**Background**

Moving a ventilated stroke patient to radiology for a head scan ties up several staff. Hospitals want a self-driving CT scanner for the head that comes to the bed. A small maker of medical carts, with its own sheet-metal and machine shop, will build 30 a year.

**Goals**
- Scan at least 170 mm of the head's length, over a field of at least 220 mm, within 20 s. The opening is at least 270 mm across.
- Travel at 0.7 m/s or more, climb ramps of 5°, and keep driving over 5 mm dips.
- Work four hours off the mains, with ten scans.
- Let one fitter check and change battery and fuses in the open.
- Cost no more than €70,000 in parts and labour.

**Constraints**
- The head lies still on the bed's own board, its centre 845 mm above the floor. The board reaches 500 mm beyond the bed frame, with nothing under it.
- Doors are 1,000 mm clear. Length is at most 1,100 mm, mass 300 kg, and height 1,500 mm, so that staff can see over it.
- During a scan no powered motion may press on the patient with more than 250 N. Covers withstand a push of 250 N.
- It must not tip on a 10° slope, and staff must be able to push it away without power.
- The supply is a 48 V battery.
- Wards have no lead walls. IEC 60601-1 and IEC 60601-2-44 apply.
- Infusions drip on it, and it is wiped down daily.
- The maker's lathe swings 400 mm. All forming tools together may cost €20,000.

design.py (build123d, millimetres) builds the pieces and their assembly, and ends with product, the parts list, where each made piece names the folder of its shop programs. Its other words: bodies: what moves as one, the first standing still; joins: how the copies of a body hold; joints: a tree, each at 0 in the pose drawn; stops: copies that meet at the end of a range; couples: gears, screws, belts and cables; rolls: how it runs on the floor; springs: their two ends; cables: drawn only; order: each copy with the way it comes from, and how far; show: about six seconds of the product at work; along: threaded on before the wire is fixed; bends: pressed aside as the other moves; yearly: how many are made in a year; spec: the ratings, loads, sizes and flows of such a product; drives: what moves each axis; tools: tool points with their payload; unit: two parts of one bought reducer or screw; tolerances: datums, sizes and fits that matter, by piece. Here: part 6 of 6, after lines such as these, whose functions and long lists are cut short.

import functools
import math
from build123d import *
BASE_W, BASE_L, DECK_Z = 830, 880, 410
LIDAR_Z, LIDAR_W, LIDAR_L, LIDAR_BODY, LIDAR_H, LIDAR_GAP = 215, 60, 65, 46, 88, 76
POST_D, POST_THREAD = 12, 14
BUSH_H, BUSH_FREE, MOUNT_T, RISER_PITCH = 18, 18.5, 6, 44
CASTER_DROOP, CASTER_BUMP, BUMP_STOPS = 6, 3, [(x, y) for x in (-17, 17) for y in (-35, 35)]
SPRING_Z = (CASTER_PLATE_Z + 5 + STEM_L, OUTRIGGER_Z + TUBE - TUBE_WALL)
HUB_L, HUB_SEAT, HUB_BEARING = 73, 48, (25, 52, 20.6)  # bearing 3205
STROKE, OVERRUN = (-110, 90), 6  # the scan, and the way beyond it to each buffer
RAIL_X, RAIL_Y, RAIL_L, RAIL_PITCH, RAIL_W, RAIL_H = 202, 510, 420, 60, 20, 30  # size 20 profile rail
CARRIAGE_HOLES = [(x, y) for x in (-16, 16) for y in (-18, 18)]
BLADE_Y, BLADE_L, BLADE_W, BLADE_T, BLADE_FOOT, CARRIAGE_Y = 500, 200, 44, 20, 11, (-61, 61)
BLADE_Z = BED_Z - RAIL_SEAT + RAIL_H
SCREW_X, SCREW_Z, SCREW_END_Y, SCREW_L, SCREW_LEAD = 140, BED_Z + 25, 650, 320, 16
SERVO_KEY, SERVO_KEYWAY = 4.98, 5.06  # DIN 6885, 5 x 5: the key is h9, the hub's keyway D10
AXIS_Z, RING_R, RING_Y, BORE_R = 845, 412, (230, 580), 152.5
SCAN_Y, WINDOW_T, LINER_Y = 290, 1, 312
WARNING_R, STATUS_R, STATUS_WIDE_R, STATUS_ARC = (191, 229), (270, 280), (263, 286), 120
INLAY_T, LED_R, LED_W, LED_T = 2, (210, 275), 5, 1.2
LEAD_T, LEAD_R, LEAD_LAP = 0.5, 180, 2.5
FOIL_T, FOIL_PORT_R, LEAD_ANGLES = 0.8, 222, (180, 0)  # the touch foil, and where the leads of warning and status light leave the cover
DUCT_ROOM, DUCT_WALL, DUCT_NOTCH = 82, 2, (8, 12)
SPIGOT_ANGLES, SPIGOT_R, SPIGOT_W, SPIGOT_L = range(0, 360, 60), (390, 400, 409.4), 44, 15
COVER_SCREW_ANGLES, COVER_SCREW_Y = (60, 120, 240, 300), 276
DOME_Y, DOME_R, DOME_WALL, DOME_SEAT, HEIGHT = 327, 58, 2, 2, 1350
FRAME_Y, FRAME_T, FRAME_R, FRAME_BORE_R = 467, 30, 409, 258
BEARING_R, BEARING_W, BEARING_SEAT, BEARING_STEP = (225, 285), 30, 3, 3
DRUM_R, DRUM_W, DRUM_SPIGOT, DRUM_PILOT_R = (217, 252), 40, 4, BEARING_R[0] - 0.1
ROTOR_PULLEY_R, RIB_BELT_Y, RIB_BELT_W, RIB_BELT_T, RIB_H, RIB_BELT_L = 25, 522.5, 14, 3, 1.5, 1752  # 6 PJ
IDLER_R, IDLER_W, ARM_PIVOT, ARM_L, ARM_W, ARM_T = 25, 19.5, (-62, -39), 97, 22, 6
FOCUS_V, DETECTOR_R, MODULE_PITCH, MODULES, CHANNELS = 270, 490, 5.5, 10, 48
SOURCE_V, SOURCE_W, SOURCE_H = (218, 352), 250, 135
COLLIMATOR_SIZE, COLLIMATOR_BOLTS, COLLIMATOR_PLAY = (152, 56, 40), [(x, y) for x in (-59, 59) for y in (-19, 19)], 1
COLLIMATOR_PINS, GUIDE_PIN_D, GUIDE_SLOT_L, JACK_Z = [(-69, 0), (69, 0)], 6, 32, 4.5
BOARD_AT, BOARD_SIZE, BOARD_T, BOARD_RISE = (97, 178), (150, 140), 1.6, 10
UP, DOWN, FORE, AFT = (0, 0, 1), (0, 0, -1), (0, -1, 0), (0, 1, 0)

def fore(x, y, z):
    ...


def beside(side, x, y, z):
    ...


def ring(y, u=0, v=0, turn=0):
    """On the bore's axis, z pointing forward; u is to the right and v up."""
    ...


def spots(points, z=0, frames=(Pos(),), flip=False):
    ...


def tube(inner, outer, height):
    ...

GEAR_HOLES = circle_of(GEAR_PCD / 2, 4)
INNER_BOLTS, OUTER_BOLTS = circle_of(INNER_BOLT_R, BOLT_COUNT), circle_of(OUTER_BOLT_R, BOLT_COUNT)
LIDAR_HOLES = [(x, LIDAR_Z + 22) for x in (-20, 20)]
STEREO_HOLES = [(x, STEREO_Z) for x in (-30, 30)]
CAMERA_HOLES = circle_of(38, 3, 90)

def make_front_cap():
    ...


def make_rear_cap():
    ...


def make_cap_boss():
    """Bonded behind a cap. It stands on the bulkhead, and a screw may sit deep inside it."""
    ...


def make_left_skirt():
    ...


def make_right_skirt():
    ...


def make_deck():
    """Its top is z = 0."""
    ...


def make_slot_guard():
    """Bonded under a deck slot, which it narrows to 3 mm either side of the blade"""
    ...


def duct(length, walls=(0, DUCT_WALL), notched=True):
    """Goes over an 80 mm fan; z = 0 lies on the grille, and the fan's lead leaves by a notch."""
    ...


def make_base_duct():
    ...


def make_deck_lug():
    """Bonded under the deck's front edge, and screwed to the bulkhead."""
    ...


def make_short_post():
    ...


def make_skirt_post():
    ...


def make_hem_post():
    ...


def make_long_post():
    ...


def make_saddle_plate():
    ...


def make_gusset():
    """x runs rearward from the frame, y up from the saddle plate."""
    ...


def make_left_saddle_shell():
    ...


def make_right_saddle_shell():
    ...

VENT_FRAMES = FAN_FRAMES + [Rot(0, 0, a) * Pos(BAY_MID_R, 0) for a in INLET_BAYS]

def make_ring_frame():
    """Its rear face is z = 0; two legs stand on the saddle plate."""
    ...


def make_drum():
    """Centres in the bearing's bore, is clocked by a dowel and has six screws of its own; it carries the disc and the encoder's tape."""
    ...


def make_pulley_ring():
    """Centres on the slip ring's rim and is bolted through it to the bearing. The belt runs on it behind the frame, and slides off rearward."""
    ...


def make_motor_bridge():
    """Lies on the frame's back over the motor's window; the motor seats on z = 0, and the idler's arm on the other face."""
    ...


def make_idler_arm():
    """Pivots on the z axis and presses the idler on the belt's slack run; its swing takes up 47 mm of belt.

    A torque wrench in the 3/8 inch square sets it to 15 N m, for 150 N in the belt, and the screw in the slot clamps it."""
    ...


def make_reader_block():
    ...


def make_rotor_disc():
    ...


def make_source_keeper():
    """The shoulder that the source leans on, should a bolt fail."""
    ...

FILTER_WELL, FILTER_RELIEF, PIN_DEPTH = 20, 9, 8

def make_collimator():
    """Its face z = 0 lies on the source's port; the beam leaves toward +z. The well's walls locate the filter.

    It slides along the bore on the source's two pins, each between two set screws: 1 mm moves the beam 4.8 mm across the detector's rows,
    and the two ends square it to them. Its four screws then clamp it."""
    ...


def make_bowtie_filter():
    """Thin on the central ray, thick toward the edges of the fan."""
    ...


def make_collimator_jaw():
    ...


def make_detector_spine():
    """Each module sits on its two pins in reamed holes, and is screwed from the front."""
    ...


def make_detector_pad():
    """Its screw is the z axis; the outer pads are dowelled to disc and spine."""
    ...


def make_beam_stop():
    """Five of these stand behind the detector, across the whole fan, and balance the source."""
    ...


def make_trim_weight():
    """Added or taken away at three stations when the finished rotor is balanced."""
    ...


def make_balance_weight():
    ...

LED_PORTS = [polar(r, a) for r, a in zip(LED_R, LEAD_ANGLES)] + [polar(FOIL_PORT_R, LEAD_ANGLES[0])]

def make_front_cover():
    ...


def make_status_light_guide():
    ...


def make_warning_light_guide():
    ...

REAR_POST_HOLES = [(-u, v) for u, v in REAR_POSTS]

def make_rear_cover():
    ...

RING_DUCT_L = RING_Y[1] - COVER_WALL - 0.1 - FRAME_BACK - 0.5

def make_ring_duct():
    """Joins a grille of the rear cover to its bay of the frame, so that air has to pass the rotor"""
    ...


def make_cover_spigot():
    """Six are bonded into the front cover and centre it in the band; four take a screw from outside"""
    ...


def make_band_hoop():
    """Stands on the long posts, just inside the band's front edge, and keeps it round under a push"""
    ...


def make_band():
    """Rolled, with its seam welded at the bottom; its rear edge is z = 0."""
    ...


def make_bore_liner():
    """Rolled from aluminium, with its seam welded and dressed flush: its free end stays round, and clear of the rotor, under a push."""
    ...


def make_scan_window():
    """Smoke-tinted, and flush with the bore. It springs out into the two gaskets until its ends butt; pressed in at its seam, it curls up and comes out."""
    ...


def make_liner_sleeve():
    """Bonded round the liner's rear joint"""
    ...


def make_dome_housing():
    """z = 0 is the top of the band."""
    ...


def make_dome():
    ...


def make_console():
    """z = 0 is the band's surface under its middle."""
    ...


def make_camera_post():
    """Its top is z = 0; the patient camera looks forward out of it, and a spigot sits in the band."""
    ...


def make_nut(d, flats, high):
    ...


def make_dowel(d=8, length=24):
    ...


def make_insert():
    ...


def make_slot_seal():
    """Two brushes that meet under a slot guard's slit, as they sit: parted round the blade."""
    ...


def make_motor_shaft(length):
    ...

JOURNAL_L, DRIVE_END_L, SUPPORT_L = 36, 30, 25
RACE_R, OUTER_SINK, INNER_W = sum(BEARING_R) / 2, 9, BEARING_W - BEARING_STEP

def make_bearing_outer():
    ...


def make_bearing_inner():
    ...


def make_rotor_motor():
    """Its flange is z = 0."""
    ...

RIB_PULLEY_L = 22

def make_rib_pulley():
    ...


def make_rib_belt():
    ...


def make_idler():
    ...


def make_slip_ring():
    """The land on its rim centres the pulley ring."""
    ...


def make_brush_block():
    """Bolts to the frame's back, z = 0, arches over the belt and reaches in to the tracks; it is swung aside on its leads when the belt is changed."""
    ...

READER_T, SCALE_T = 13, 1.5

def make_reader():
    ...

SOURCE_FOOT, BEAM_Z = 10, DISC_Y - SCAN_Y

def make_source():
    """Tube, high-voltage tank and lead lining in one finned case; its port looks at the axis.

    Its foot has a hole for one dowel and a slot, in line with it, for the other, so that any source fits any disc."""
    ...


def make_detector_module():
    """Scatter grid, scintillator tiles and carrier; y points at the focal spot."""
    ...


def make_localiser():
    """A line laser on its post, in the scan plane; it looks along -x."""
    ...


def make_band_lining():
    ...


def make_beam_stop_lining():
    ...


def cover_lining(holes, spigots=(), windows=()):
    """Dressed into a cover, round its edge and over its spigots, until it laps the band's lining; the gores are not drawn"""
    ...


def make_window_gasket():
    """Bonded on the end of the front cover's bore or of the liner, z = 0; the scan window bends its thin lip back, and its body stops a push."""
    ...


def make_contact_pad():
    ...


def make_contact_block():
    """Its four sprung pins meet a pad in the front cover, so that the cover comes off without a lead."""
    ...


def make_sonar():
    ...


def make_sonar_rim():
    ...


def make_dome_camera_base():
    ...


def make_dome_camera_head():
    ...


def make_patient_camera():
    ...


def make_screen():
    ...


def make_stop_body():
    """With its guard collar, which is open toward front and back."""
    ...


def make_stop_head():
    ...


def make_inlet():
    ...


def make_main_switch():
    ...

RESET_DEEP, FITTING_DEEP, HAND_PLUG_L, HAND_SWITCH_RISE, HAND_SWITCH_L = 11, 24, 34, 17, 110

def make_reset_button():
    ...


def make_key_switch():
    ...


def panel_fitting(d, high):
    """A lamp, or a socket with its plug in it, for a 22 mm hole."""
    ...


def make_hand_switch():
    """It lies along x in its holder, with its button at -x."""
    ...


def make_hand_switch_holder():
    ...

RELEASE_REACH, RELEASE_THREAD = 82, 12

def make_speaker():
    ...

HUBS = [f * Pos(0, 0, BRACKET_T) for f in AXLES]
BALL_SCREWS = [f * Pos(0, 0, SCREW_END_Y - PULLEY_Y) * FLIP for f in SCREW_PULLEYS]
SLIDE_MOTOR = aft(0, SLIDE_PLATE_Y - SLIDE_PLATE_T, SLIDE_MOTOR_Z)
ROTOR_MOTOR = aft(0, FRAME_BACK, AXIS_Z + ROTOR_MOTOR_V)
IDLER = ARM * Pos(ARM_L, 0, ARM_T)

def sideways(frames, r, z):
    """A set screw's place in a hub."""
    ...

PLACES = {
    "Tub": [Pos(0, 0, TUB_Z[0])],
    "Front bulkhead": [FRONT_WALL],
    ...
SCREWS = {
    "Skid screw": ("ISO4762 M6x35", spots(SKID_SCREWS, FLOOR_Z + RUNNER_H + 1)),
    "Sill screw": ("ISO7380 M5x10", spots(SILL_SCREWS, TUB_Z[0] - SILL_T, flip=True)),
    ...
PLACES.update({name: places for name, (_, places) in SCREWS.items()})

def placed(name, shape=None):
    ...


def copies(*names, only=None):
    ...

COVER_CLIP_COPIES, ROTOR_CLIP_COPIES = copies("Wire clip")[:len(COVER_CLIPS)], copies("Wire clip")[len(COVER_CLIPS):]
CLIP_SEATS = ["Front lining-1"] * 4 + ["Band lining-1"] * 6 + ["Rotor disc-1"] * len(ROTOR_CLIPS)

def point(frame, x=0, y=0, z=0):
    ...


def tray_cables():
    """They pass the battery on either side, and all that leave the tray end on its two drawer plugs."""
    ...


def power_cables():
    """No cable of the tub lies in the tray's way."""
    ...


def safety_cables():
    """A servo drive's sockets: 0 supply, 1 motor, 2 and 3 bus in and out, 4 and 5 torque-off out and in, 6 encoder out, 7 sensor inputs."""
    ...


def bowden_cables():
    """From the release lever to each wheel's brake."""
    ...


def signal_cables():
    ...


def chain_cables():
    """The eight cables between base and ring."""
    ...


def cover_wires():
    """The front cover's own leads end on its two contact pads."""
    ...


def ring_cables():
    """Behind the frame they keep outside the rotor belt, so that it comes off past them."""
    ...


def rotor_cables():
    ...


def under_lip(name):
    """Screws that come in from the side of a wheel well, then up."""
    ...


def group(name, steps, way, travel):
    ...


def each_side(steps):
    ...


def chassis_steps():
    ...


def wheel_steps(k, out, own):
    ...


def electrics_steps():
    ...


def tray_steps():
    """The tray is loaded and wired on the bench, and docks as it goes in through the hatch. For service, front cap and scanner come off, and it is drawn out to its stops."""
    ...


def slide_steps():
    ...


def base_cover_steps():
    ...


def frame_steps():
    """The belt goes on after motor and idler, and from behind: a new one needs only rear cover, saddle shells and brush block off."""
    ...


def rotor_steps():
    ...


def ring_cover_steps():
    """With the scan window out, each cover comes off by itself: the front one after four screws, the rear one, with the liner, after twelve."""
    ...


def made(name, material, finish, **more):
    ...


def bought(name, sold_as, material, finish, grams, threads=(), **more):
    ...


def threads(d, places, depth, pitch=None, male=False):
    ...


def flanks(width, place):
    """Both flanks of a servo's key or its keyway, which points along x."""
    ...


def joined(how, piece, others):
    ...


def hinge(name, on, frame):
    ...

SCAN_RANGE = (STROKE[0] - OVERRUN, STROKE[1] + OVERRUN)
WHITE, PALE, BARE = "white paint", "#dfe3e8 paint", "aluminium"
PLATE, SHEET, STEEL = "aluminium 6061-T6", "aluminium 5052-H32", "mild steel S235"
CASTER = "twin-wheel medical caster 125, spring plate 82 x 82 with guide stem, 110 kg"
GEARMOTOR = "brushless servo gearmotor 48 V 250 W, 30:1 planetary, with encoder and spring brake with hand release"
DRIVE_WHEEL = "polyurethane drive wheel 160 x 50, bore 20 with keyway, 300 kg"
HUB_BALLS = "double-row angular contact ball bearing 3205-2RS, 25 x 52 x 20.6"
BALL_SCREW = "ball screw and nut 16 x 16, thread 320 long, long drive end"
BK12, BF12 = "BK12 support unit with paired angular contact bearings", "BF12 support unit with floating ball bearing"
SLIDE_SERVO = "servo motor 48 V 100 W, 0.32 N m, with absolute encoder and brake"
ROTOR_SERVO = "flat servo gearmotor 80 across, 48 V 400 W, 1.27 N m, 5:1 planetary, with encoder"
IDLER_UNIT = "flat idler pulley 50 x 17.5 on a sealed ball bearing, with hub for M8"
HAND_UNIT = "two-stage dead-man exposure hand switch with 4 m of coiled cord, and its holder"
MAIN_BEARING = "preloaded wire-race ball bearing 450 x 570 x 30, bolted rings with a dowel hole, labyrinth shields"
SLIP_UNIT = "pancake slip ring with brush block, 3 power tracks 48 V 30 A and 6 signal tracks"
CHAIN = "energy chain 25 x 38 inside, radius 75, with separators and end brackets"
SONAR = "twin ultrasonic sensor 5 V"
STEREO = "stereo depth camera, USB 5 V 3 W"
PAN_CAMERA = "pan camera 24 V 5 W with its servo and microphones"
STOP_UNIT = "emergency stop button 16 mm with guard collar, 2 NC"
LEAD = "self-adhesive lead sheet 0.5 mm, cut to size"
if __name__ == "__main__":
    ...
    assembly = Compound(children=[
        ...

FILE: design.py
        *placed("Short post", make_short_post()),  # Short post
        *placed("Skirt post", make_skirt_post()),  # Skirt post
        *placed("Hem post", make_hem_post()),  # Hem post
        *placed("Deck", make_deck()),  # Deck
        *placed("Deck lug", make_deck_lug()),  # Deck lug
        *placed("Slot guard", make_slot_guard()),  # Slot guard
        *placed("Slot seal", make_slot_seal()),  # Slot seal
        *placed("Left skirt", make_left_skirt()),  # Left skirt
        *placed("Right skirt", make_right_skirt()),  # Right skirt
        *placed("Front cap", make_front_cap()),  # Front cap
        *placed("Rear cap", make_rear_cap()),  # Rear cap
        *placed("Cap boss", make_cap_boss()),  # Cap boss
        *placed("Sonar", make_sonar()),  # Sonar
        *placed("Sonar rim", make_sonar_rim()),  # Sonar rim
        *placed("Mains inlet", make_inlet()),  # Mains inlet
        *placed("Inlet nut", make_nut(3, 5.5, 2.4)),  # Inlet nut
        *placed("Main switch", make_main_switch()),  # Main switch
        *placed("Warning lamp", panel_fitting(26, 14)),  # Warning lamp
        *placed("Hand switch socket", panel_fitting(18, HAND_PLUG_L)),  # Hand switch socket
        *placed("Hand switch holder", make_hand_switch_holder()),  # Hand switch holder
        *placed("Hand switch", make_hand_switch()),  # Hand switch
        *placed("Switch nut", make_nut(22, 26, 2.5)),  # Switch nut
        *placed("Base duct", make_base_duct()),  # Base duct
        *placed("Speaker", make_speaker()),  # Speaker
        *placed("Saddle plate", make_saddle_plate()),  # Saddle plate
        *placed("Saddle dowel", make_dowel()),  # Saddle dowel
        *placed("Gusset", make_gusset()),  # Gusset
        *placed("Left saddle shell", make_left_saddle_shell()),  # Left saddle shell
        *placed("Right saddle shell", make_right_saddle_shell()),  # Right saddle shell
        *placed("Ring frame", make_ring_frame()),  # Ring frame
        *placed("Main bearing outer", make_bearing_outer()),  # Main bearing outer
        *placed("Main bearing inner", make_bearing_inner()),  # Main bearing inner
        *placed("Drum", make_drum()),  # Drum
        *placed("Drum dowel", make_dowel()),  # Drum dowel
        *placed("Encoder scale", tube(DRUM_R[1] + 0.02, DRUM_R[1] + SCALE_T, 10)),  # Encoder scale
        *placed("Reader block", make_reader_block()),  # Reader block
        *placed("Encoder head", make_reader()),  # Encoder head
        *placed("Motor bridge", make_motor_bridge()),  # Motor bridge
        *placed("Idler arm", make_idler_arm()),  # Idler arm
        *placed("Pivot washer", tube(4.2, 8, 1.6)),  # Pivot washer
        *placed("Clamp washer", tube(3.2, 9, 1.6)),  # Clamp washer
        *placed("Idler hub", tube(4.1, 11, IDLER_W)),  # Idler hub
        *placed("Idler", make_idler()),  # Idler
        *placed("Rotor motor", make_rotor_motor()),  # Rotor motor
        *placed("Rotor motor shaft", make_motor_shaft(35)),  # Rotor motor shaft
        *placed("Rotor pulley", make_rib_pulley()),  # Rotor pulley
        *placed("Rotor belt", make_rib_belt()),  # Rotor belt
        *placed("Slip ring", make_slip_ring()),  # Slip ring
        *placed("Pulley ring", make_pulley_ring()),  # Pulley ring
        *placed("Brush block", make_brush_block()),  # Brush block
        *placed("Rotor disc", make_rotor_disc()),  # Rotor disc
        *placed("X-ray source", make_source()),  # X-ray source
        *placed("Disc dowel", make_dowel()),  # Disc dowel
        *placed("Pad dowel", make_dowel()),  # Pad dowel
        *placed("Collimator pin", make_dowel(4, 2 * PIN_DEPTH)),  # Collimator pin
        *placed("Guide pin", make_dowel(GUIDE_PIN_D, 2 * PIN_DEPTH)),  # Guide pin
        *placed("Collimator washer", tube(2.65, 7.5, 1)),  # Collimator washer
        *placed("Source keeper", make_source_keeper()),  # Source keeper
        *placed("Collimator", make_collimator()),  # Collimator
        *placed("Bowtie filter", make_bowtie_filter()),  # Bowtie filter
        *placed("Collimator jaw", make_collimator_jaw()),  # Collimator jaw
        *placed("Detector pad", make_detector_pad()),  # Detector pad
        *placed("Detector spine", make_detector_spine()),  # Detector spine
        *placed("Detector module", make_detector_module()),  # Detector module
        *placed("Beam stop", make_beam_stop()),  # Beam stop
        *placed("Beam stop lining", make_beam_stop_lining()),  # Beam stop lining
        *placed("Balance weight", make_balance_weight()),  # Balance weight
        *placed("Trim weight", make_trim_weight()),  # Trim weight
        *placed("Localiser", make_localiser()),  # Localiser
        *placed("Band", make_band()),  # Band
        *placed("Band lining", make_band_lining()),  # Band lining
        *placed("Front cover", make_front_cover()),  # Front cover
        *placed("Front lining", cover_lining([(6, LED_PORTS)], spigots=SPIGOT_ANGLES)),  # Front lining
        *placed("Cover spigot", make_cover_spigot()),  # Cover spigot
        *placed("Spigot insert", make_insert()),  # Spigot insert
        *placed("Contact pad", make_contact_pad()),  # Contact pad
        *placed("Contact block", make_contact_block()),  # Contact block
        *placed("Band hoop", make_band_hoop()),  # Band hoop
        *placed("Long post", make_long_post()),  # Long post
        *placed("Warning light strip", tube(LED_R[0] - LED_W / 2, LED_R[0] + LED_W / 2, LED_T)),  # Warning light strip
        *placed("Status light strip", tube(LED_R[1] - LED_W / 2, LED_R[1] + LED_W / 2, LED_T)),  # Status light strip
        *placed("Touch foil", tube(WARNING_R[0] + 0.4, WARNING_R[1] - 0.4, FOIL_T)),  # Touch foil
        *placed("Warning light guide", make_warning_light_guide()),  # Warning light guide
        *placed("Status light guide", make_status_light_guide()),  # Status light guide
        *placed("Rear cover", make_rear_cover()),  # Rear cover
        *placed("Rear lining", cover_lining([(POST_D + 1, REAR_POST_HOLES)], windows=VENT_FRAMES)),  # Rear lining
        *placed("Ring duct", make_ring_duct()),  # Ring duct
        *placed("Duct lining", duct(RING_DUCT_L - LEAD_T, (DUCT_WALL + 0.02, DUCT_WALL + LEAD_T))),  # Duct lining
        *placed("Bore liner", make_bore_liner()),  # Bore liner
        *placed("Scan window", make_scan_window()),  # Scan window
        *placed("Window gasket", make_window_gasket()),  # Window gasket
        *placed("Liner sleeve", make_liner_sleeve()),  # Liner sleeve
        *placed("Dome housing", make_dome_housing()),  # Dome housing
        *placed("Dome camera base", make_dome_camera_base()),  # Dome camera base
        *placed("Dome camera head", make_dome_camera_head()),  # Dome camera head
        *placed("Dome", make_dome()),  # Dome
        *placed("Console", make_console()),  # Console
        *placed("Touch screen", make_screen()),  # Touch screen
        *placed("Stop button", make_stop_body()),  # Stop button
        *placed("Stop button head", make_stop_head()),  # Stop button head
        *placed("Key switch", make_key_switch()),  # Key switch
        *placed("Reset button", make_reset_button()),  # Reset button
        *placed("Stop button nut", make_nut(16, 19, 2.5)),  # Stop button nut
        *placed("Camera post", make_camera_post()),  # Camera post
        *placed("Patient camera", make_patient_camera()),  # Patient camera
        *placed("Skid screw"),  # Skid screw
        *placed("Sill screw"),  # Sill screw
        *placed("Riser screw"),  # Riser screw
        *placed("Caster bolt"),  # Caster bolt
        *placed("Bump stop"),  # Bump stop
        *placed("Bracket screw"),  # Bracket screw
        *placed("Gearmotor screw"),  # Gearmotor screw
        *placed("Hub screw"),  # Hub screw
        *placed("Wheel screw"),  # Wheel screw
        *placed("Tray screw"),  # Tray screw
        *placed("Tray stop screw"),  # Tray stop screw
        *placed("Handle screw"),  # Handle screw
        *placed("Battery screw"),  # Battery screw
        *placed("Tray unit screw"),  # Tray unit screw
        *placed("Floor unit screw"),  # Floor unit screw
        *placed("Wall unit screw"),  # Wall unit screw
        *placed("Earth screw"),  # Earth screw
        *placed("Board screw"),  # Board screw
        *placed("Stereo screw"),  # Stereo screw
        *placed("Scanner screw"),  # Scanner screw
        *placed("Rear scanner screw"),  # Rear scanner screw
        *placed("Release screw"),  # Release screw
        *placed("Strap screw"),  # Strap screw
        *placed("Bar screw"),  # Bar screw
        *placed("Base fan screw"),  # Base fan screw
        *placed("Skirt post screw"),  # Skirt post screw
        *placed("Bed screw"),  # Bed screw
        *placed("Rail screw"),  # Rail screw
        *placed("Support screw"),  # Support screw
        *placed("Motor plate screw"),  # Motor plate screw
        *placed("Slide motor screw"),  # Slide motor screw
        *placed("Stop block screw"),  # Stop block screw
        *placed("Limit switch screw"),  # Limit switch screw
        *placed("Deck post screw"),  # Deck post screw
        *placed("Lip post screw"),  # Lip post screw
        *placed("Guard screw"),  # Guard screw
        *placed("Chute screw"),  # Chute screw
        *placed("Chain screw"),  # Chain screw
        *placed("Tow screw"),  # Tow screw
        *placed("Deck screw"),  # Deck screw
        *placed("Lug screw"),  # Lug screw
        *placed("Skirt screw"),  # Skirt screw
        *placed("Cap screw"),  # Cap screw
        *placed("Inlet screw"),  # Inlet screw
        *placed("Screw pulley grub"),  # Screw pulley grub
        *placed("Slide pulley grub"),  # Slide pulley grub
        *placed("Rotor pulley grub"),  # Rotor pulley grub
        *placed("Blade foot screw"),  # Blade foot screw
        *placed("Ball nut screw"),  # Ball nut screw
        *placed("Nut block screw"),  # Nut block screw
        *placed("Blade screw"),  # Blade screw
        *placed("Saddle screw"),  # Saddle screw
        *placed("Gusset screw"),  # Gusset screw
        *placed("Shell screw"),  # Shell screw
        *placed("Bearing screw"),  # Bearing screw
        *placed("Bridge screw"),  # Bridge screw
        *placed("Rotor motor screw"),  # Rotor motor screw
        *placed("Pivot screw"),  # Pivot screw
        *placed("Clamp screw"),  # Clamp screw
        *placed("Idler screw"),  # Idler screw
        *placed("Encoder screw"),  # Encoder screw
        *placed("Brush screw"),  # Brush screw
        *placed("Ring fan screw"),  # Ring fan screw
        *placed("Frame unit screw"),  # Frame unit screw
        *placed("Long post screw"),  # Long post screw
        *placed("Hoop screw"),  # Hoop screw
        *placed("Contact screw"),  # Contact screw
        *placed("Front cover screw"),  # Front cover screw
        *placed("Short post screw"),  # Short post screw
        *placed("Rear cover screw"),  # Rear cover screw
        *placed("Band screw"),  # Band screw
        *placed("Console screw"),  # Console screw
        *placed("Dome housing screw"),  # Dome housing screw
        *placed("Dome camera screw"),  # Dome camera screw
        *placed("Drum screw"),  # Drum screw
        *placed("Disc screw"),  # Disc screw
        *placed("Slip ring screw"),  # Slip ring screw
        *placed("Pulley ring screw"),  # Pulley ring screw
        *placed("Source screw"),  # Source screw
        *placed("Keeper screw"),  # Keeper screw
        *placed("Collimator screw"),  # Collimator screw
        *placed("Jack screw"),  # Jack screw
        *placed("Jaw screw"),  # Jaw screw
        *placed("Module screw"),  # Module screw
        *placed("Spine screw"),  # Spine screw
        *placed("Weight screw"),  # Weight screw
        *placed("Trim screw"),  # Trim screw
        *placed("Disc unit screw"),  # Disc unit screw
        *placed("Light unit screw"),  # Light unit screw
    ])

product = {
    "name": "Self-driving head CT scanner",
    "yearly": 30,

    "pieces": {
        **made("Tub", STEEL, "dark grey paint"),
        **made("Front bulkhead", STEEL, "dark grey paint"),
        **made("Rear bulkhead", STEEL, "dark grey paint"),
        **made("Outrigger", STEEL, "dark grey paint"),
        **made("Caster stub", STEEL, "dark grey paint"),
        **made("Caster foot", STEEL, "dark grey paint"),
        **made("Tray", PLATE, BARE),
        **made("Scanner bar", PLATE, BARE),
        **made("Well guard", SHEET, BARE),
        **made("Skid", "aluminium 6063-T6", BARE),
        **made("Sill", "aluminium 6063-T6", BARE),
        **made("Tray runner", "acetal (POM)", "black plastic"),
        **made("Scanner block", PLATE, BARE),
        **made("Caster riser", PLATE, BARE),
        **made("Caster mount", STEEL, "zinc steel"),
        **made("Caster spring", "spring steel", "blackened steel"),
        **made("Wheel bracket", PLATE, BARE),
        **made("Wheel hub", PLATE, BARE),
        **made("Axle", "steel C45", "blackened steel"),
        **made("Safety board", "FR4", "green plastic"),
        **made("Bed", STEEL, "zinc steel"),
        **made("Drip chute", "PA12", "grey paint"),
        **made("Blade", PLATE, BARE),
        **made("Nut block", PLATE, BARE),
        **made("Slide motor plate", PLATE, BARE),
        **made("Stop block", PLATE, BARE),
        **made("Short post", PLATE, BARE),
        **made("Skirt post", PLATE, BARE),
        **made("Hem post", PLATE, BARE),
        **made("Long post", PLATE, BARE),
        **made("Deck", SHEET, WHITE),
        **made("Deck lug", PLATE, BARE),
        **made("Slot guard", SHEET, "black paint"),
        **made("Base duct", "PA12", "white plastic"),
        **made("Left skirt", "ABS", WHITE),
        **made("Right skirt", "ABS", WHITE),
        **made("Front cap", "ABS", WHITE),
        **made("Rear cap", "ABS", WHITE),
        **made("Cap boss", "ABS", "black plastic"),
        **made("Saddle plate", PLATE, PALE),
        **made("Gusset", PLATE, BARE),
        **made("Left saddle shell", "PA12", PALE),
        **made("Right saddle shell", "PA12", PALE),
        **made("Ring frame", PLATE, BARE),
        **made("Drum", PLATE, BARE),
        **made("Reader block", PLATE, BARE),
        **made("Motor bridge", PLATE, BARE),
        **made("Idler arm", STEEL, "zinc steel"),
        **made("Pulley ring", PLATE, BARE),
        **made("Rotor disc", PLATE, BARE),
        **made("Source keeper", PLATE, BARE),
        **made("Collimator", "brass C360", "brass"),
        **made("Bowtie filter", PLATE, BARE),
        **made("Collimator jaw", "brass C360", "brass"),
        **made("Detector pad", PLATE, BARE),
        **made("Detector spine", PLATE, BARE),
        **made("Balance weight", STEEL, "zinc steel"),
        **made("Trim weight", STEEL, "zinc steel"),
        **made("Beam stop", STEEL, "zinc steel"),
        **made("Band", SHEET, WHITE),
        **made("Front cover", "ABS", WHITE),
        **made("Rear cover", "ABS", WHITE),
        **made("Cover spigot", "PA12", "white plastic"),
        **made("Band hoop", PLATE, BARE),
        **made("Warning light guide", "acrylic", "#a9a9a7 plastic"),
        **made("Status light guide", "acrylic", "#2f66b8 plastic"),
        **made("Bore liner", SHEET, WHITE),
        **made("Scan window", "PC", "black plastic", flexible=True),
        **made("Liner sleeve", "PC", "black plastic"),
        **made("Ring duct", "PA12", "white plastic"),
        **made("Dome housing", "PA12", WHITE),
        **made("Dome", "PC", "clear"),
        **made("Console", "PA12", WHITE),
        **made("Camera post", "PA12", WHITE),
        **bought("Caster plate", CASTER, "steel", "zinc steel", 430),
        **bought("Caster body", CASTER, "PA6", "#e4e2da plastic", 420),
        **bought("Caster wheels", CASTER, "PA6", "#b9b9b4 plastic", 330),
        **bought("Caster tyre", CASTER, "TPU", "#4a4a4c plastic", 55),
        **bought("Stem bush", "PTFE-lined plain bush 20 x 23 x 25", "steel", "bright steel", 19),
        **bought("Caster bush", "hollow rubber spring 20 x 18.5, bore 6.5, 80 N/mm", "rubber", "black rubber", 7),
        **bought("Wheel gearmotor", GEARMOTOR, "aluminium", "black paint", 3080, threads(5, spots(GEAR_HOLES), 11)),
        **bought("Gearmotor shaft", GEARMOTOR, "steel", "bright steel", 68),
        **bought("Hub bearing outer", HUB_BALLS, "bearing steel", "bright steel", 110),
        **bought("Hub bearing inner", HUB_BALLS, "bearing steel", "bright steel", 70),
        **bought("Hub circlip", "bore circlip DIN 472 52 x 2", "spring steel", "blackened steel", 8, flexible=True),
        **bought("Wheel key", "parallel key DIN 6885 A 6 x 6 x 32", "steel", "bright steel", 9),
        **bought("Drive wheel", DRIVE_WHEEL, "aluminium", BARE, 1050),
        **bought("Drive tyre", DRIVE_WHEEL, "polyurethane", "black rubber", 370),
        **bought("Wheel washer", "large washer DIN 440 M8, 9 x 28 x 3", "steel", "zinc steel", 13),
        **bought("Clamp washer", "large washer ISO 7093 M6, 18 x 1.6", "steel", "zinc steel", 2.8),
        **bought("Collimator washer", "large washer ISO 7093 M5, 15 x 1", "steel", "zinc steel", 1.2),
        **bought("Base battery", "LiFePO4 battery 48 V 40 Ah with protection board, charge port, thermistor and CAN charge gauge", "steel", "#2b4a7a paint", 17500),
        **bought("Navigation computer", "fanless navigation computer 24 V 35 W with CAN", "aluminium", "black paint", 1100),
        **bought("Image computer", "image reconstruction computer 24 V 90 W", "aluminium", "black paint", 1700),
        **bought("Charger", "isolated medical charger 230 V to 54 V 480 W, with mains-present contact", "aluminium", BARE, 1200),
        **bought("Converter", "DC converter 48 V to 24 V 240 W", "aluminium", BARE, 450),
        **bought("Contactor", "DC contactor 48 V 60 A with mirror contact, 24 V coil with suppressor", "PA6", "black plastic", 250),
        **bought("Main fuse", "bolt-down fuse 50 A 58 V in its holder", "PA6", "black plastic", 70),
        **bought("Fuse block", "six-circuit fuse block 58 V with a live and a switched bar, and a minus bar", "PA6", "black plastic", 260),
        **bought("Power plug", "blind-mate drawer plug with guide pins, touch-proof, 20 poles 58 V, two of them 63 A", "PA6", "black plastic", 220),
        **bought("Power socket", "floating drawer socket, touch-proof, 20 poles 58 V, two of them 63 A", "PA6", "black plastic", 260),
        **bought("Signal plug", "blind-mate drawer plug with guide pins, 36 poles and four shielded data inserts", "PA6", "grey plastic", 170),
        **bought("Signal socket", "floating drawer socket, 36 poles and four shielded data inserts", "PA6", "grey plastic", 210),
        **bought("Servo drive", "servo drive 48 V 15 A, 30 A peak, with soft start, two-channel safe torque off, brake and encoder outputs", "aluminium", "dark grey paint", 300),
        **bought("Network unit", "wireless router and switch 24 V 6 W", "aluminium", "grey paint", 200),
        **bought("Inertial sensor", "inertial sensor 5 V", "aluminium", "red paint", 50),
        **bought("Sensor hub", "USB sensor hub 5 V with audio output", "aluminium", "grey paint", 130),
        **bought("Safety controller", "safety controller 24 V 5 W, PL d, with scanner ports, two encoder inputs for speed and standstill, mode, reset and feedback inputs", "PC", "yellow plastic", 340),
        **bought("Ring controller", "I/O and lighting controller with network switch and radio receiver, 24 V 8 W", "aluminium", "grey paint", 280),
        **bought("Junction box", "passive junction box, one trunk and six branches", "PA6", "yellow plastic", 110),
        **bought("Inverter", "X-ray inverter 48 V, 1 kW pulsed, with enable input and high-voltage-on output", "aluminium", "grey paint", 2000),
        **bought("Rotor controller", "exposure controller with radio link, 24 V 8 W", "aluminium", "grey paint", 800),
        **bought("Acquisition unit", "CT data acquisition unit 24 V 20 W", "aluminium", "green paint", 700),
        **bought("Localiser", "line laser module 5 V, class 1, on a post", "aluminium", "black paint", 120),
        **bought("Tray handle", "bridge handle, 120 between centres, for M6", "PA6", "black plastic", 55),
        **bought("Runner sleeve", "flanged steel spacer for M6, 19 long", "steel", "zinc steel", 4),
        **bought("Earth washer", "serrated lock washer DIN 6798 A 4.3", "spring steel", "zinc steel", 0.15),
        **bought("Earth lug", "crimp ring terminal M4, earth lug", "copper", "zinc steel", 1.5),
        **bought("Cable gland", "cable gland M20x1.5 for 5 to 7 mm cable", "PA6", "grey plastic", 12, threads(20, [Pos()], 10, 1.5, True)),
        **bought("Gland nut", "hex lock nut M20x1.5", "brass", "nickel", 6, threads(20, [Pos(0, 0, 4)], 4, 1.5)),
        **bought("Chassis bush", "rubber grommet for a 20 mm hole, 5 mm wall", "rubber", "black rubber", 2.1),
        **bought("Plate bush", "rubber grommet for a 20 mm hole, 12 mm wall", "rubber", "black rubber", 4),
        **bought("Bed bush", "rubber grommet for a 32 mm hole, 12 mm wall", "rubber", "black rubber", 6),
        **bought("Saddle bush", "rubber grommet for a 32 mm hole, 15 mm wall", "rubber", "black rubber", 7),
        **bought("Fixed chain", CHAIN, "PA6", "black plastic", 170),
        **bought("Moving chain", CHAIN, "PA6", "black plastic", 160),
        **bought("Wire clip", "self-adhesive cable clip 6 mm", "PA6", "white plastic", 0.5),
        **bought("Slot seal", "self-adhesive double brush strip 50 wide, nylon bristles, cut to length", "PA6", "black plastic", 35, flexible=True),
        **bought("Band bush", "rubber grommet for a 16 mm hole, 2 mm wall", "rubber", "black rubber", 0.8),
        **bought("Board standoff", "hexagon standoff M3 x 10, male-female", "brass", "brass", 2, threads(3, [Pos()], 6, male=True) + threads(3, [Pos(0, 0, BOARD_RISE)], 7)),
        **bought("Laser scanner", "safety laser scanner 24 V 4 W, with switched fields and range data", "PC", "black plastic", 250, threads(4, spots([(x, z - LIDAR_Z) for x, z in LIDAR_HOLES], flip=True), 10)),
        **bought("Stereo camera", STEREO, "aluminium", "#b5b0a2 paint", 150, threads(4, spots([(x, 0) for x, _ in STEREO_HOLES], flip=True), 10)),
        **bought("Stereo glass", STEREO, "glass", "black plastic", 4),
        **bought("Sonar", SONAR, "ABS", "black plastic", 14),
        **bought("Sonar rim", SONAR, "silicone", "#606264 plastic", 0.3),
        **bought("Fan", "axial fan 80 x 80 x 25, 24 V 2.4 W", "PBT", "black plastic", 74),
        **bought("Rail", "profile rail 20, 420 long", "bearing steel", "ground steel", 930),
        **bought("Carriage", "profile rail carriage 20, standard, 17.8 kN", "bearing steel", "ground steel", 300, threads(5, spots(CARRIAGE_HOLES, RAIL_H), 6)),
        **bought("Ball screw", BALL_SCREW, "bearing steel", "bright steel", 520, threads(12, [Pos(0, 0, 2 - SUPPORT_L)], JOURNAL_L + 2 - SUPPORT_L, 1, True)),
        **bought("Ball nut", BALL_SCREW, "bearing steel", "grey steel", 220),
        **bought("Fixed support", BK12, "steel", "blackened steel", 370),
        **bought("Fixed bearings", BK12, "bearing steel", "bright steel", 40),
        **bought("Screw lock nut", "bearing lock nut M12x1", "steel", "blackened steel", 12, threads(12, [Pos(0, 0, 8)], 8, 1)),
        **bought("Floating support", BF12, "steel", "blackened steel", 290),
        **bought("Floating bearing", BF12, "bearing steel", "bright steel", 10),
        **bought("Screw pulley", "timing pulley HTD 5M, 40 teeth, 15 mm belt, bore 10", "aluminium", BARE, 170, threads(4, sideways([Pos()], 14, 4), 9)),
        **bought("Slide motor pulley", "timing pulley HTD 5M, 20 teeth, 15 mm belt, bore 14, keyway", "aluminium", BARE, 36, threads(4, sideways([Pos()], 14, 4), 4.7)),
        **bought("Slide belt", "timing belt HTD 5M, 15 wide, endless, 825 long, 165 teeth", "rubber", "black rubber", 42, flexible=True),
        **bought("Slide motor", SLIDE_SERVO, "aluminium", "black paint", 1150),
        **bought("Slide motor shaft", SLIDE_SERVO, "steel", "bright steel", 62),
        **bought("Buffer", "rubber buffer 20 x 20 with M6 stud", "rubber", "black rubber", 14, threads(6, [Pos()], 14, male=True)),
        **bought("Limit switch", "inductive limit switch 24 V, 8 mm range", "PBT", "yellow plastic", 30),
        **bought("Mains inlet", "IEC C14 inlet with switch and fuse, 230 V 10 A", "PA6", "black plastic", 30),
        **bought("Main switch", "battery isolator switch 22 mm, 48 V 63 A", "PA6", "red plastic", 45, threads(22, [Pos()], 14, 1, True)),
        **bought("Warning lamp", "LED signal lamp 22 mm, 24 V 0.5 W, amber", "PC", "#e8a317 plastic", 16, threads(22, [Pos()], 14, 1, True)),
        **bought("Hand switch socket", "locking panel socket 22 mm with its plug, 4 poles", "PA6", "black plastic", 28, threads(22, [Pos()], 14, 1, True)),
        **bought("Hand switch", HAND_UNIT, "ABS", "grey plastic", 70),
        **bought("Hand switch holder", HAND_UNIT, "ABS", "white plastic", 18),
        **bought("Brake release", "spring-return brake release lever for two Bowden cables, with M5 thread in its end and positive-opening 2 NC switch", "aluminium", "red paint", 290, threads(5, [Pos(0, 0, RELEASE_REACH)], RELEASE_THREAD)),
        **bought("Release strap", "pull strap of coated webbing 20 x 1.5, 600 long with its hand loop, eyelet for M5 and self-adhesive press stud", "TPU", "red plastic", 27, flexible=True),
        **bought("Switch nut", "hex lock nut M22x1", "brass", "nickel", 5, threads(22, [Pos(0, 0, 2.5)], 2.5, 1)),
        **bought("Speaker", "loudspeaker 50 mm, 8 ohm 3 W", "steel", "black paint", 50),
        **bought("Main bearing outer", MAIN_BEARING, "aluminium", "bright steel", 4700),
        **bought("Main bearing inner", MAIN_BEARING, "aluminium", "bright steel", 3700, threads(8, spots(INNER_BOLTS, INNER_W), INNER_W)),
        **bought("Encoder scale", "magnetic encoder tape 10 wide, with index mark", "rubber", "brown rubber", 80, flexible=True),
        **bought("Encoder head", "magnetic encoder read head 5 V", "zinc", "grey paint", 60),
        **bought("Rotor motor", ROTOR_SERVO, "aluminium", "black paint", 2100, threads(5, spots(GEAR_HOLES), 11)),
        **bought("Rotor motor shaft", ROTOR_SERVO, "steel", "bright steel", 68),
        **bought("Rotor pulley", "multi-rib pulley 6 PJ, 50 across, bore 14, keyway", "steel", "blackened steel", 310, threads(4, sideways([Pos()], 22.5, RIB_PULLEY_L / 2), 13.2)),
        **bought("Rotor belt", f"endless corded multi-rib belt 6 PJ {RIB_BELT_L}", "rubber", "black rubber", 90, flexible=True),
        **bought("Idler", IDLER_UNIT, "PA6", "black plastic", 55),
        **bought("Idler hub", IDLER_UNIT, "steel", "bright steel", 45),
        **bought("Slip ring", SLIP_UNIT, "phenolic laminate", "copper", 3450),
        **bought("Brush block", SLIP_UNIT, "PA6", "black plastic", 290),
        **bought("X-ray source", "X-ray monoblock 120 kV 8 mA, lead lined, with thermal cut-out", "aluminium", "#c9b26a paint", 14000, threads(5, spots(COLLIMATOR_BOLTS, 0, [fore(0, SOURCE_V[0], BEAM_Z)]), 12)),
        **bought("Detector module", "CT detector module, 16 rows of 48 channels, with scatter grid and flat lead", "aluminium", "grey steel", 550),
        **bought("Band lining", LEAD + ", strip", "lead", "dark grey paint", 3570, flexible=True),
        **bought("Front lining", LEAD + ", front", "lead", "dark grey paint", 2830, flexible=True),
        **bought("Rear lining", LEAD + ", rear", "lead", "dark grey paint", 2580, flexible=True),
        **bought("Duct lining", LEAD + ", duct", "lead", "dark grey paint", 138, flexible=True),
        **bought("Beam stop lining", "self-adhesive lead strip 60 x 2, cut to length", "lead", "dark grey paint", 770),
        **bought("Window gasket", "EPDM glazing profile 8 x 15 with a sealing lip, 50 Shore A, joined to a ring", "EPDM rubber", "black rubber", 95),
        **bought("Contact pad", "self-adhesive gold contact pad, 4 poles", "FR4", "green plastic", 2),
        **bought("Contact block", "spring-pin contact block, 4 poles 24 V 2 A", "PA6", "black plastic", 5),
        **bought("Touch foil", "clear pressure-sensitive switch foil 24 V, 20 N, with end resistor, cut to a ring", "PET", "clear", 50),
        **bought("Warning light strip", "side-bending LED strip 24 V 3 W, amber", "PVC", "white plastic", 12),
        **bought("Status light strip", "side-bending LED strip 24 V 4 W, white", "PVC", "white plastic", 15),
        **bought("Dome camera base", PAN_CAMERA, "aluminium", "black paint", 180, threads(3, spots(CAMERA_HOLES, flip=True), 8)),
        **bought("Dome camera head", PAN_CAMERA, "ABS", "black plastic", 120),
        **bought("Touch screen", "touch display 2.8 inch, 5 V 1 W", "glass", "black plastic", 30),
        **bought("Stop button", STOP_UNIT, "PA6", "yellow plastic", 14, threads(16, [Pos()], 12, 1, True)),
        **bought("Stop button head", STOP_UNIT, "PA6", "red plastic", 4),
        **bought("Key switch", "flush key switch 16 mm, drive - off - scan, two poles, key free only in drive and off", "zinc", "nickel", 25, threads(16, [Pos()], 9, 1, True)),
        **bought("Reset button", "flush piezo button 16 mm, 1 NO", "aluminium", "blue paint", 8, threads(16, [Pos()], 9, 1, True)),
        **bought("Stop button nut", "hex lock nut M16x1", "brass", "nickel", 3, threads(16, [Pos(0, 0, 2.5)], 2.5, 1)),
        **bought("Patient camera", "barrel camera 18 mm, 5 V 1 W", "aluminium", "#3c4042 paint", 12),
        "Caster nut": {"bought": "ISO7040 M6"},
        "Inlet nut": {"bought": "ISO4032 M3"},
        "Slide motor nut": {"bought": "ISO4032 M5"},
        "Collimator pin": {"bought": "ISO2338 4x16"},
        "Guide pin": {"bought": "ISO2338 6x16"},
        "Pivot washer": {"bought": "ISO7089 M8"},
        "Spigot insert": {"bought": "INSERT M4x8"},
        **{name: {"bought": "ISO2338 8x24"} for name in ("Saddle dowel", "Drum dowel", "Disc dowel", "Pad dowel")},
        **{name: {"bought": standard} for name, (standard, _) in SCREWS.items()},
        **{name: {"bought": SCREWS[name][0], "finish": "blackened steel"} for name in ("Cap screw", "Shell screw")},
        "Bump stop": {"bought": SCREWS["Bump stop"][0], "finish": "zinc steel"},
    },
    "bodies": {
        "base": ["Tub-1"],
        "saddle": copies("Carriage", "Blade", "Ball nut", "Nut block", "Saddle plate", "Saddle dowel", "Saddle bush", "Gusset", "Left saddle shell", "Right saddle shell", "Ring frame",
                         "Main bearing outer", "Reader block", "Encoder head", "Motor bridge", "Rotor motor", "Rotor belt", "Brush block", "Ring controller", "Junction box", "Band", "Band lining", "Band bush",
                         "Front cover", "Front lining", "Cover spigot", "Long post", "Warning light strip", "Status light strip", "Warning light guide", "Status light guide",
                         "Touch foil", "Moving chain", "Ring duct", "Duct lining", "Liner sleeve", "Band hoop", "Spigot insert", "Contact pad", "Contact block", "Window gasket", "Key switch", "Reset button",
                         "Idler arm", "Idler hub", "Pivot washer", "Clamp washer", "Pivot screw", "Clamp screw", "Idler screw", "Hoop screw", "Contact screw", "Front cover screw",
                         "Rear cover", "Rear lining", "Bore liner", "Scan window", "Dome housing", "Dome camera base", "Dome", "Console", "Touch screen", "Stop button",
                         "Stop button head", "Stop button nut", "Camera post", "Patient camera", "Blade foot screw", "Ball nut screw", "Nut block screw", "Blade screw",
                         "Saddle screw", "Gusset screw", "Shell screw", "Bearing screw", "Bridge screw", "Tow screw", "Rotor motor screw", "Encoder screw", "Brush screw", "Ring fan screw",
                         "Frame unit screw", "Long post screw", "Short post screw", "Rear cover screw", "Band screw", "Console screw", "Dome housing screw", "Dome camera screw")
        + ["Fan-2", "Fan-3", "Servo drive-4"] + copies("Short post", only=range(7, 19)) + COVER_CLIP_COPIES,
        "rotor": copies("Main bearing inner", "Drum", "Drum dowel", "Encoder scale", "Slip ring", "Rotor disc", "X-ray source", "Source keeper", "Collimator", "Bowtie filter",
                        "Collimator jaw", "Detector pad", "Detector spine", "Detector module", "Balance weight", "Inverter", "Rotor controller", "Acquisition unit",
                        "Disc screw", "Slip ring screw", "Source screw", "Keeper screw", "Collimator screw", "Jaw screw", "Module screw", "Spine screw", "Weight screw",
                        "Disc unit screw", "Light unit screw", "Disc dowel", "Pad dowel", "Collimator pin", "Beam stop", "Beam stop lining", "Trim weight", "Trim screw", "Localiser",
                        "Pulley ring", "Pulley ring screw", "Drum screw", "Guide pin", "Jack screw", "Collimator washer")
        + copies("Plate bush", only=(2, 3)) + ROTOR_CLIP_COPIES,
        "rotor motor": copies("Rotor motor shaft", "Rotor pulley", "Rotor pulley grub"),
        "idler": ["Idler-1"],
        "slide motor": copies("Slide motor shaft", "Slide motor pulley", "Slide pulley grub"),
        "camera pan": ["Dome camera head-1"],
        **{f"{side} {body}": copies(*names, only=[k]) for k, side in ((1, "left"), (2, "right")) for body, names in (
            ("screw", ("Ball screw", "Fixed bearings", "Screw lock nut", "Floating bearing", "Screw pulley", "Screw pulley grub")),
            ("wheel", ("Gearmotor shaft", "Axle", "Hub bearing inner", "Wheel key", "Drive wheel", "Drive tyre", "Wheel washer", "Wheel screw")),
            ("caster", ("Caster body",)))},
        **{f"{side} caster plate": [f"Caster plate-{k}", *copies("Caster bush", only=range(4 * k - 3, 4 * k + 1))] for k, side in ((1, "left"), (2, "right"))},
        "left caster wheel": ["Caster wheels-1", "Caster tyre-1", "Caster tyre-2"],
        "right caster wheel": ["Caster wheels-2", "Caster tyre-3", "Caster tyre-4"],
    },
    "joins": [
        # MIG fillet welds of the chassis
        *joined("weld", "Tub-1", copies("Front bulkhead", "Rear bulkhead", "Outrigger")),
        *joined("weld", "Front bulkhead-1", copies("Outrigger")),
        *[[f"{a}-{k}", f"{b}-{k}", "weld"] for k in (1, 2) for a, b in (("Caster stub", "Outrigger"), ("Caster foot", "Caster stub"))],
        *[[f"{a}-{k}", f"{b}-{k}", "press"] for k in (1, 2) for a, b in (("Hub bearing inner", "Axle"), ("Floating bearing", "Ball screw"), ("Stem bush", "Caster riser"))],
        *[[tread, f"Caster wheels-{k // 2 + 1}", "press"] for k, tread in enumerate(copies("Caster tyre"))],  # moulded on by the caster's maker
        ["Chassis bush-1", "Front bulkhead-1", "press"], ["Chassis bush-4", "Rear bulkhead-1", "press"],
        *joined("press", "Tub-1", copies("Chassis bush", only=(2, 3))),
        *joined("press", "Bed-1", ["Plate bush-1", "Bed bush-1"]),
        *joined("press", "Rotor disc-1", copies("Plate bush", only=(2, 3)) + copies("Disc dowel")),
        *joined("press", "Collimator-1", copies("Collimator pin")),
        *joined("press", "X-ray source-1", copies("Guide pin")),
        *[[insert, f"Cover spigot-{SPIGOT_ANGLES.index(a) + 1}", "press"] for insert, a in zip(copies("Spigot insert"), COVER_SCREW_ANGLES)],
        ["Pad dowel-1", "Detector pad-1", "press"], ["Pad dowel-2", "Detector pad-3", "press"],
        *joined("press", "Band-1", copies("Band bush")),
        *joined("press", "Saddle plate-1", copies("Saddle dowel", "Saddle bush")),
        *joined("press", "Drum-1", copies("Drum dowel")),
        *joined("glue", "Deck-1", copies("Slot guard", "Deck lug")),
        *[[a, b, "glue"] for pair in (("Slot seal", "Slot guard"), ("Duct lining", "Ring duct")) for a, b in zip(*map(copies, pair))],
        *[[clip, seat, "glue"] for clip, seat in zip(copies("Wire clip"), CLIP_SEATS)],
        *joined("glue", "Front cap-1", copies("Cap boss", only=range(1, 5)) + copies("Sonar", only=(1, 2, 3))),
        *joined("glue", "Rear cap-1", copies("Cap boss", only=range(5, 9)) + ["Speaker-1", "Base duct-1", "Hand switch holder-1", "Release strap-1"]),
        ["Sonar-4", "Left skirt-1", "glue"], ["Sonar-5", "Right skirt-1", "glue"],
        ["Encoder scale-1", "Drum-1", "glue"], ["Bowtie filter-1", "Collimator-1", "glue"], ["Beam stop lining-1", "Beam stop-3", "glue"],
        *joined("glue", "Band-1", ["Band lining-1", "Camera post-1"]),
        *joined("glue", "Front cover-1", copies("Front lining", "Cover spigot", "Warning light strip", "Status light strip", "Touch foil", "Status light guide") + ["Window gasket-1"]),
        *joined("glue", "Front lining-1", copies("Contact pad")),
        ["Warning light guide-1", "Touch foil-1", "glue"],
        *joined("glue", "Rear cover-1", copies("Rear lining", "Ring duct", "Liner sleeve")),
        *joined("glue", "Bore liner-1", ["Window gasket-2", "Liner sleeve-1"]),
        ["Dome-1", "Dome housing-1", "glue"], ["Touch screen-1", "Console-1", "glue"], ["Patient camera-1", "Camera post-1", "glue"],
    ],
    "joints": [
        {"name": "scan", "type": "slide", "on": "base", "moves": "saddle", "at": [0, BLADE_Y, BLADE_Z], "axis": FORE, "range": SCAN_RANGE},
        hinge("rotor", "saddle", ring(FRAME_Y - BEARING_W / 2)),
        hinge("rotor motor", "saddle", ROTOR_MOTOR),
        hinge("idler", "saddle", IDLER),
        hinge("slide motor", "base", fore(*SLIDE_MOTOR.position)),
        {**hinge("camera pan", "saddle", PLACES["Dome camera head"][0]), "range": [-170, 170]},
        *[joint for k, side in enumerate(("left", "right")) for joint in (
            hinge(f"{side} screw", "base", BALL_SCREWS[k]),
            hinge(f"{side} wheel", "base", beside(1, *point(HUBS[k], z=HUB_SEAT + 10))),
            {**hinge(f"{side} caster plate", "base", PLACES["Caster spring"][k]), "type": "slide", "range": [-CASTER_DROOP, CASTER_BUMP]},
            hinge(f"{side} caster", f"{side} caster plate", PLACES["Caster plate"][k]),
            hinge(f"{side} caster wheel", f"{side} caster", PLACES["Caster wheels"][k]))],
    ],
    "bends": [[f"Slot seal-{k}", copy] for k in (1, 2) for copy in [f"Blade-{k}", *copies("Blade screw", only=range(4 * k - 3, 4 * k + 1))]],
    # The coil presses over the caster's whole travel; the four rubber springs carry only the rest of the standing load, and bumps.
    "springs": [{"copy": f"{name}-{k + 1}", "from": [f"{'left' if seat.position.X < 0 else 'right'} caster plate", list(point(seat))], "to": ["base", list(point(seat, z=length))]}
                for name, length in (("Caster spring", SPRING_Z[1] - SPRING_Z[0]), ("Caster bush", BUSH_FREE)) for k, seat in enumerate(PLACES[name])],
    # The limit switches sense the right nut block across 2 mm, 3 mm beyond each end of the scan and 3 mm before its buffer.
    "stops": [{"joint": "scan", "at": at, "between": ["Nut block-2", buffer]} for at, buffer in zip(SCAN_RANGE, ("Buffer-2", "Buffer-1"))]
    + [{"joint": f"{side} caster plate", "at": at, "between": [f"Caster plate-{k}", f"{stop}-{4 * k}"]}
       for k, side in ((1, "left"), (2, "right")) for at, stop in ((-CASTER_DROOP, "Caster bolt"), (CASTER_BUMP, "Bump stop"))],
    "couples": [
        {"follows": "left screw", "drive": "scan", "ratio": -360 / SCREW_LEAD, "between": ["Ball screw-1", "Ball nut-1"], "unit": True},
        {"follows": "right screw", "drive": "scan", "ratio": -360 / SCREW_LEAD, "between": ["Ball screw-2", "Ball nut-2"], "unit": True},
        {"follows": "right screw", "drive": "left screw", "between": ["Screw pulley-2", "Screw pulley-1"], "belt": "Slide belt-1"},
        {"follows": "slide motor", "drive": "left screw", "between": ["Slide motor pulley-1", "Screw pulley-1"], "belt": "Slide belt-1"},
        {"follows": "rotor motor", "drive": "rotor", "between": ["Rotor pulley-1", "Pulley ring-1"], "belt": "Rotor belt-1"},
        {"follows": "idler", "drive": "rotor", "between": ["Idler-1", "Pulley ring-1"], "belt": "Rotor belt-1", "crossed": True},
    ],
    "tolerances": {
        # On the bought parts a flank's place takes in the width's band and the key's offset from the axis.
        **{name: flanks(SERVO_KEY, 0.03) for name in ("Gearmotor shaft", "Slide motor shaft", "Rotor motor shaft")},
        **{name: flanks(SERVO_KEYWAY, 0.03) for name in ("Slide motor pulley", "Rotor pulley")},
        "Axle": flanks(SERVO_KEYWAY, 0.012),
        # Each pair is lined up and clamped on the bench, its two dowel holes are reamed through both, and it is marked and kept as a pair.
        "together": [["Rotor disc", "Drum"], ["Saddle plate", "Ring frame"], ["Collimator jaw", "Collimator"]],
    },
    "rolls": {"along": FORE, "wheels": [["left wheel", "Drive tyre-1"], ["right wheel", "Drive tyre-2"], ["left caster wheel", "Caster tyre-1"], ["right caster wheel", "Caster tyre-4"]]},
    "drives": [
        # 0.8 N m x 30 x 0.9; 3000 rpm gives 0.84 m/s
        *[{"joint": f"{side} wheel", "by": copies("Wheel gearmotor", "Gearmotor shaft", only=[k]), "rated": 21, "peak": 44, "speed": 600, "brake": True} for k, side in ((1, "left"), (2, "right"))],
        # 0.32 N m x 2 through a 16 mm lead at 0.87 is 219 N. The slide needs about 80 N, and the drive holds its current to 200 N, which a shoulder bears.
        {"joint": "scan", "by": ["Slide motor-1", "Slide motor shaft-1"], "rated": 200, "peak": 200, "speed": 32, "brake": True},
        # 1.27 N m x 5 x 10 x 0.9 is 57 N m, of which the belt is allowed 40; 3000 rpm gives one turn a second
        {"joint": "rotor", "by": ["Rotor motor-1", "Rotor motor shaft-1"], "rated": 25, "peak": 40, "speed": 360},
        {"joint": "camera pan", "by": ["Dome camera base-1", "Dome camera head-1"], "rated": 0.1, "peak": 0.2, "speed": 120},
    ],
    # The source is the tool, at its focal spot; the patient lies on the bed, so nothing is carried.
    "tools": [{"on": "X-ray source-1", "at": [0, SCAN_Y, AXIS_Z + FOCUS_V], "payload_kg": 0}],
    # Rails:
    #   230 V 2.5 A: fused inlet to the charger, earth to the charger and the tub. The charger gives 54 V 9 A to the battery's charge port.
    #   48 V, 40 A at most, in single 10 mm2 cores: battery, 50 A main fuse, main switch, the fuse block's live bar; minus to its minus bar.
    #     The live bar feeds the converter (10 A) and, through contactors 1 and 2 in series, the switched bar: 20 A to each of the four drives
    #     (2 x 2.5 mm2), and 30 A through contactor 3 and 6 mm2 cores, chain and slip ring to the inverter, which takes 25 A and feeds the source.
    #     The rotor carries no battery, so main switch and stop both end an exposure.
    #   24 V 10 A: converter to the safety board, which fuses navigation computer (1.5 A), image computer (3.8 A), router, base fan,
    #     safety controller (with both scanners, the warning lamp and the contactors' coils, 1.3 A) and the ring (2.4 A). The ring controller passes 1.2 A
    #     over the slip ring to the rotor controller, which feeds acquisition unit, detector modules and localisers.
    # Every lead between tray and tub passes one of the two drawer connectors, which mate as the tray goes home.
    # Slip ring tracks: 48 V plus, minus, earth, 24 V, 0 V, enable, high voltage on, view pulse, index.
    # Drives 1 and 3 feed the wheel motors, 2 the slide motor, 4 the rotor motor; each motor cable also carries its encoder, and its brake if any.
    # One bus runs from the navigation computer through drives 1 to 4. The limit switches go to drive 2, the drum's encoder head to drive 4,
    # whose pulses cross the slip ring to the rotor controller and trigger each view of the acquisition unit.
    # The battery reports its charge to the navigation computer by CAN; no scan starts below 20 %, 8 Ah, where one takes 0.3 Ah.
    # The router links both computers, the safety controller and, by the blue cable, the ring controller, which takes the rotor's data by radio
    # and feeds ring fans, status light, touch screen and both cameras. The sensor hub serves five sonars, inertial sensor and speaker.
    # Stop: the button's two contacts, touch foil, key switch and reset button reach the safety controller through the junction box. Button and foil
    #   latch it off until the reset on the console is pressed, above both scanners' planes. It drops K1 and K2 on the board: each holds one of contactors 1
    #   and 2 and one torque-off channel of drives 1 to 3, whose brakes close. Two of its own outputs hold drive 4's torque-off and the inverter's enable.
    #   The relays' and contactors' break contacts in series must close before it resets.
    # Travel: the wheel drives have a torque-off pair of their own, behind K3 and K4. These close only with the key at drive, the charger's mains contact
    #   open, the release lever at rest (two break contacts) and the scanners' fields clear. A field stop ends by itself 2 s after the field is clear.
    #   Both wheel encoders reach the safety controller, which picks the fields by speed and direction, down to the docking field at 0.1 m/s.
    # Scan: with the key at scan K3 and K4 stay open, so the wheels are without torque and braked while slide and rotor run. K5 closes contactor 3, and the
    #   inverter is enabled, only at standstill, with the lever at rest and the hand switch held; the coil is fed through the break contacts of K3 and K4.
    #   The inverter's high-voltage-on output lights the warning strip through the junction box, and the rear lamp through the safety controller.
    "cables": tray_cables() + power_cables() + safety_cables() + bowden_cables() + signal_cables() + chain_cables() + cover_wires() + ring_cables() + rotor_cables(),
    "order": (chassis_steps() + each_side(wheel_steps) + electrics_steps() + group("slide", slide_steps(), UP, 240) + under_lip("Bed screw")
              + tray_steps() + base_cover_steps() + frame_steps() + rotor_steps() + ring_cover_steps()),
    "show": [
        {"move": {"roll": 400, "camera pan": 60}, "seconds": 1.5},
        {"move": {"scan": STROKE[1], "camera pan": 0}, "seconds": 1},
        {"light": True, "move": {"scan": STROKE[0], "rotor": 1080}, "seconds": 3, "steady": True},
        {"move": {"scan": 0, "roll": 0}, "seconds": 1.5},
    ],
    "spec": {"size": [BASE_W, None, HEIGHT], "grams": 260000, "volts": 48},
}
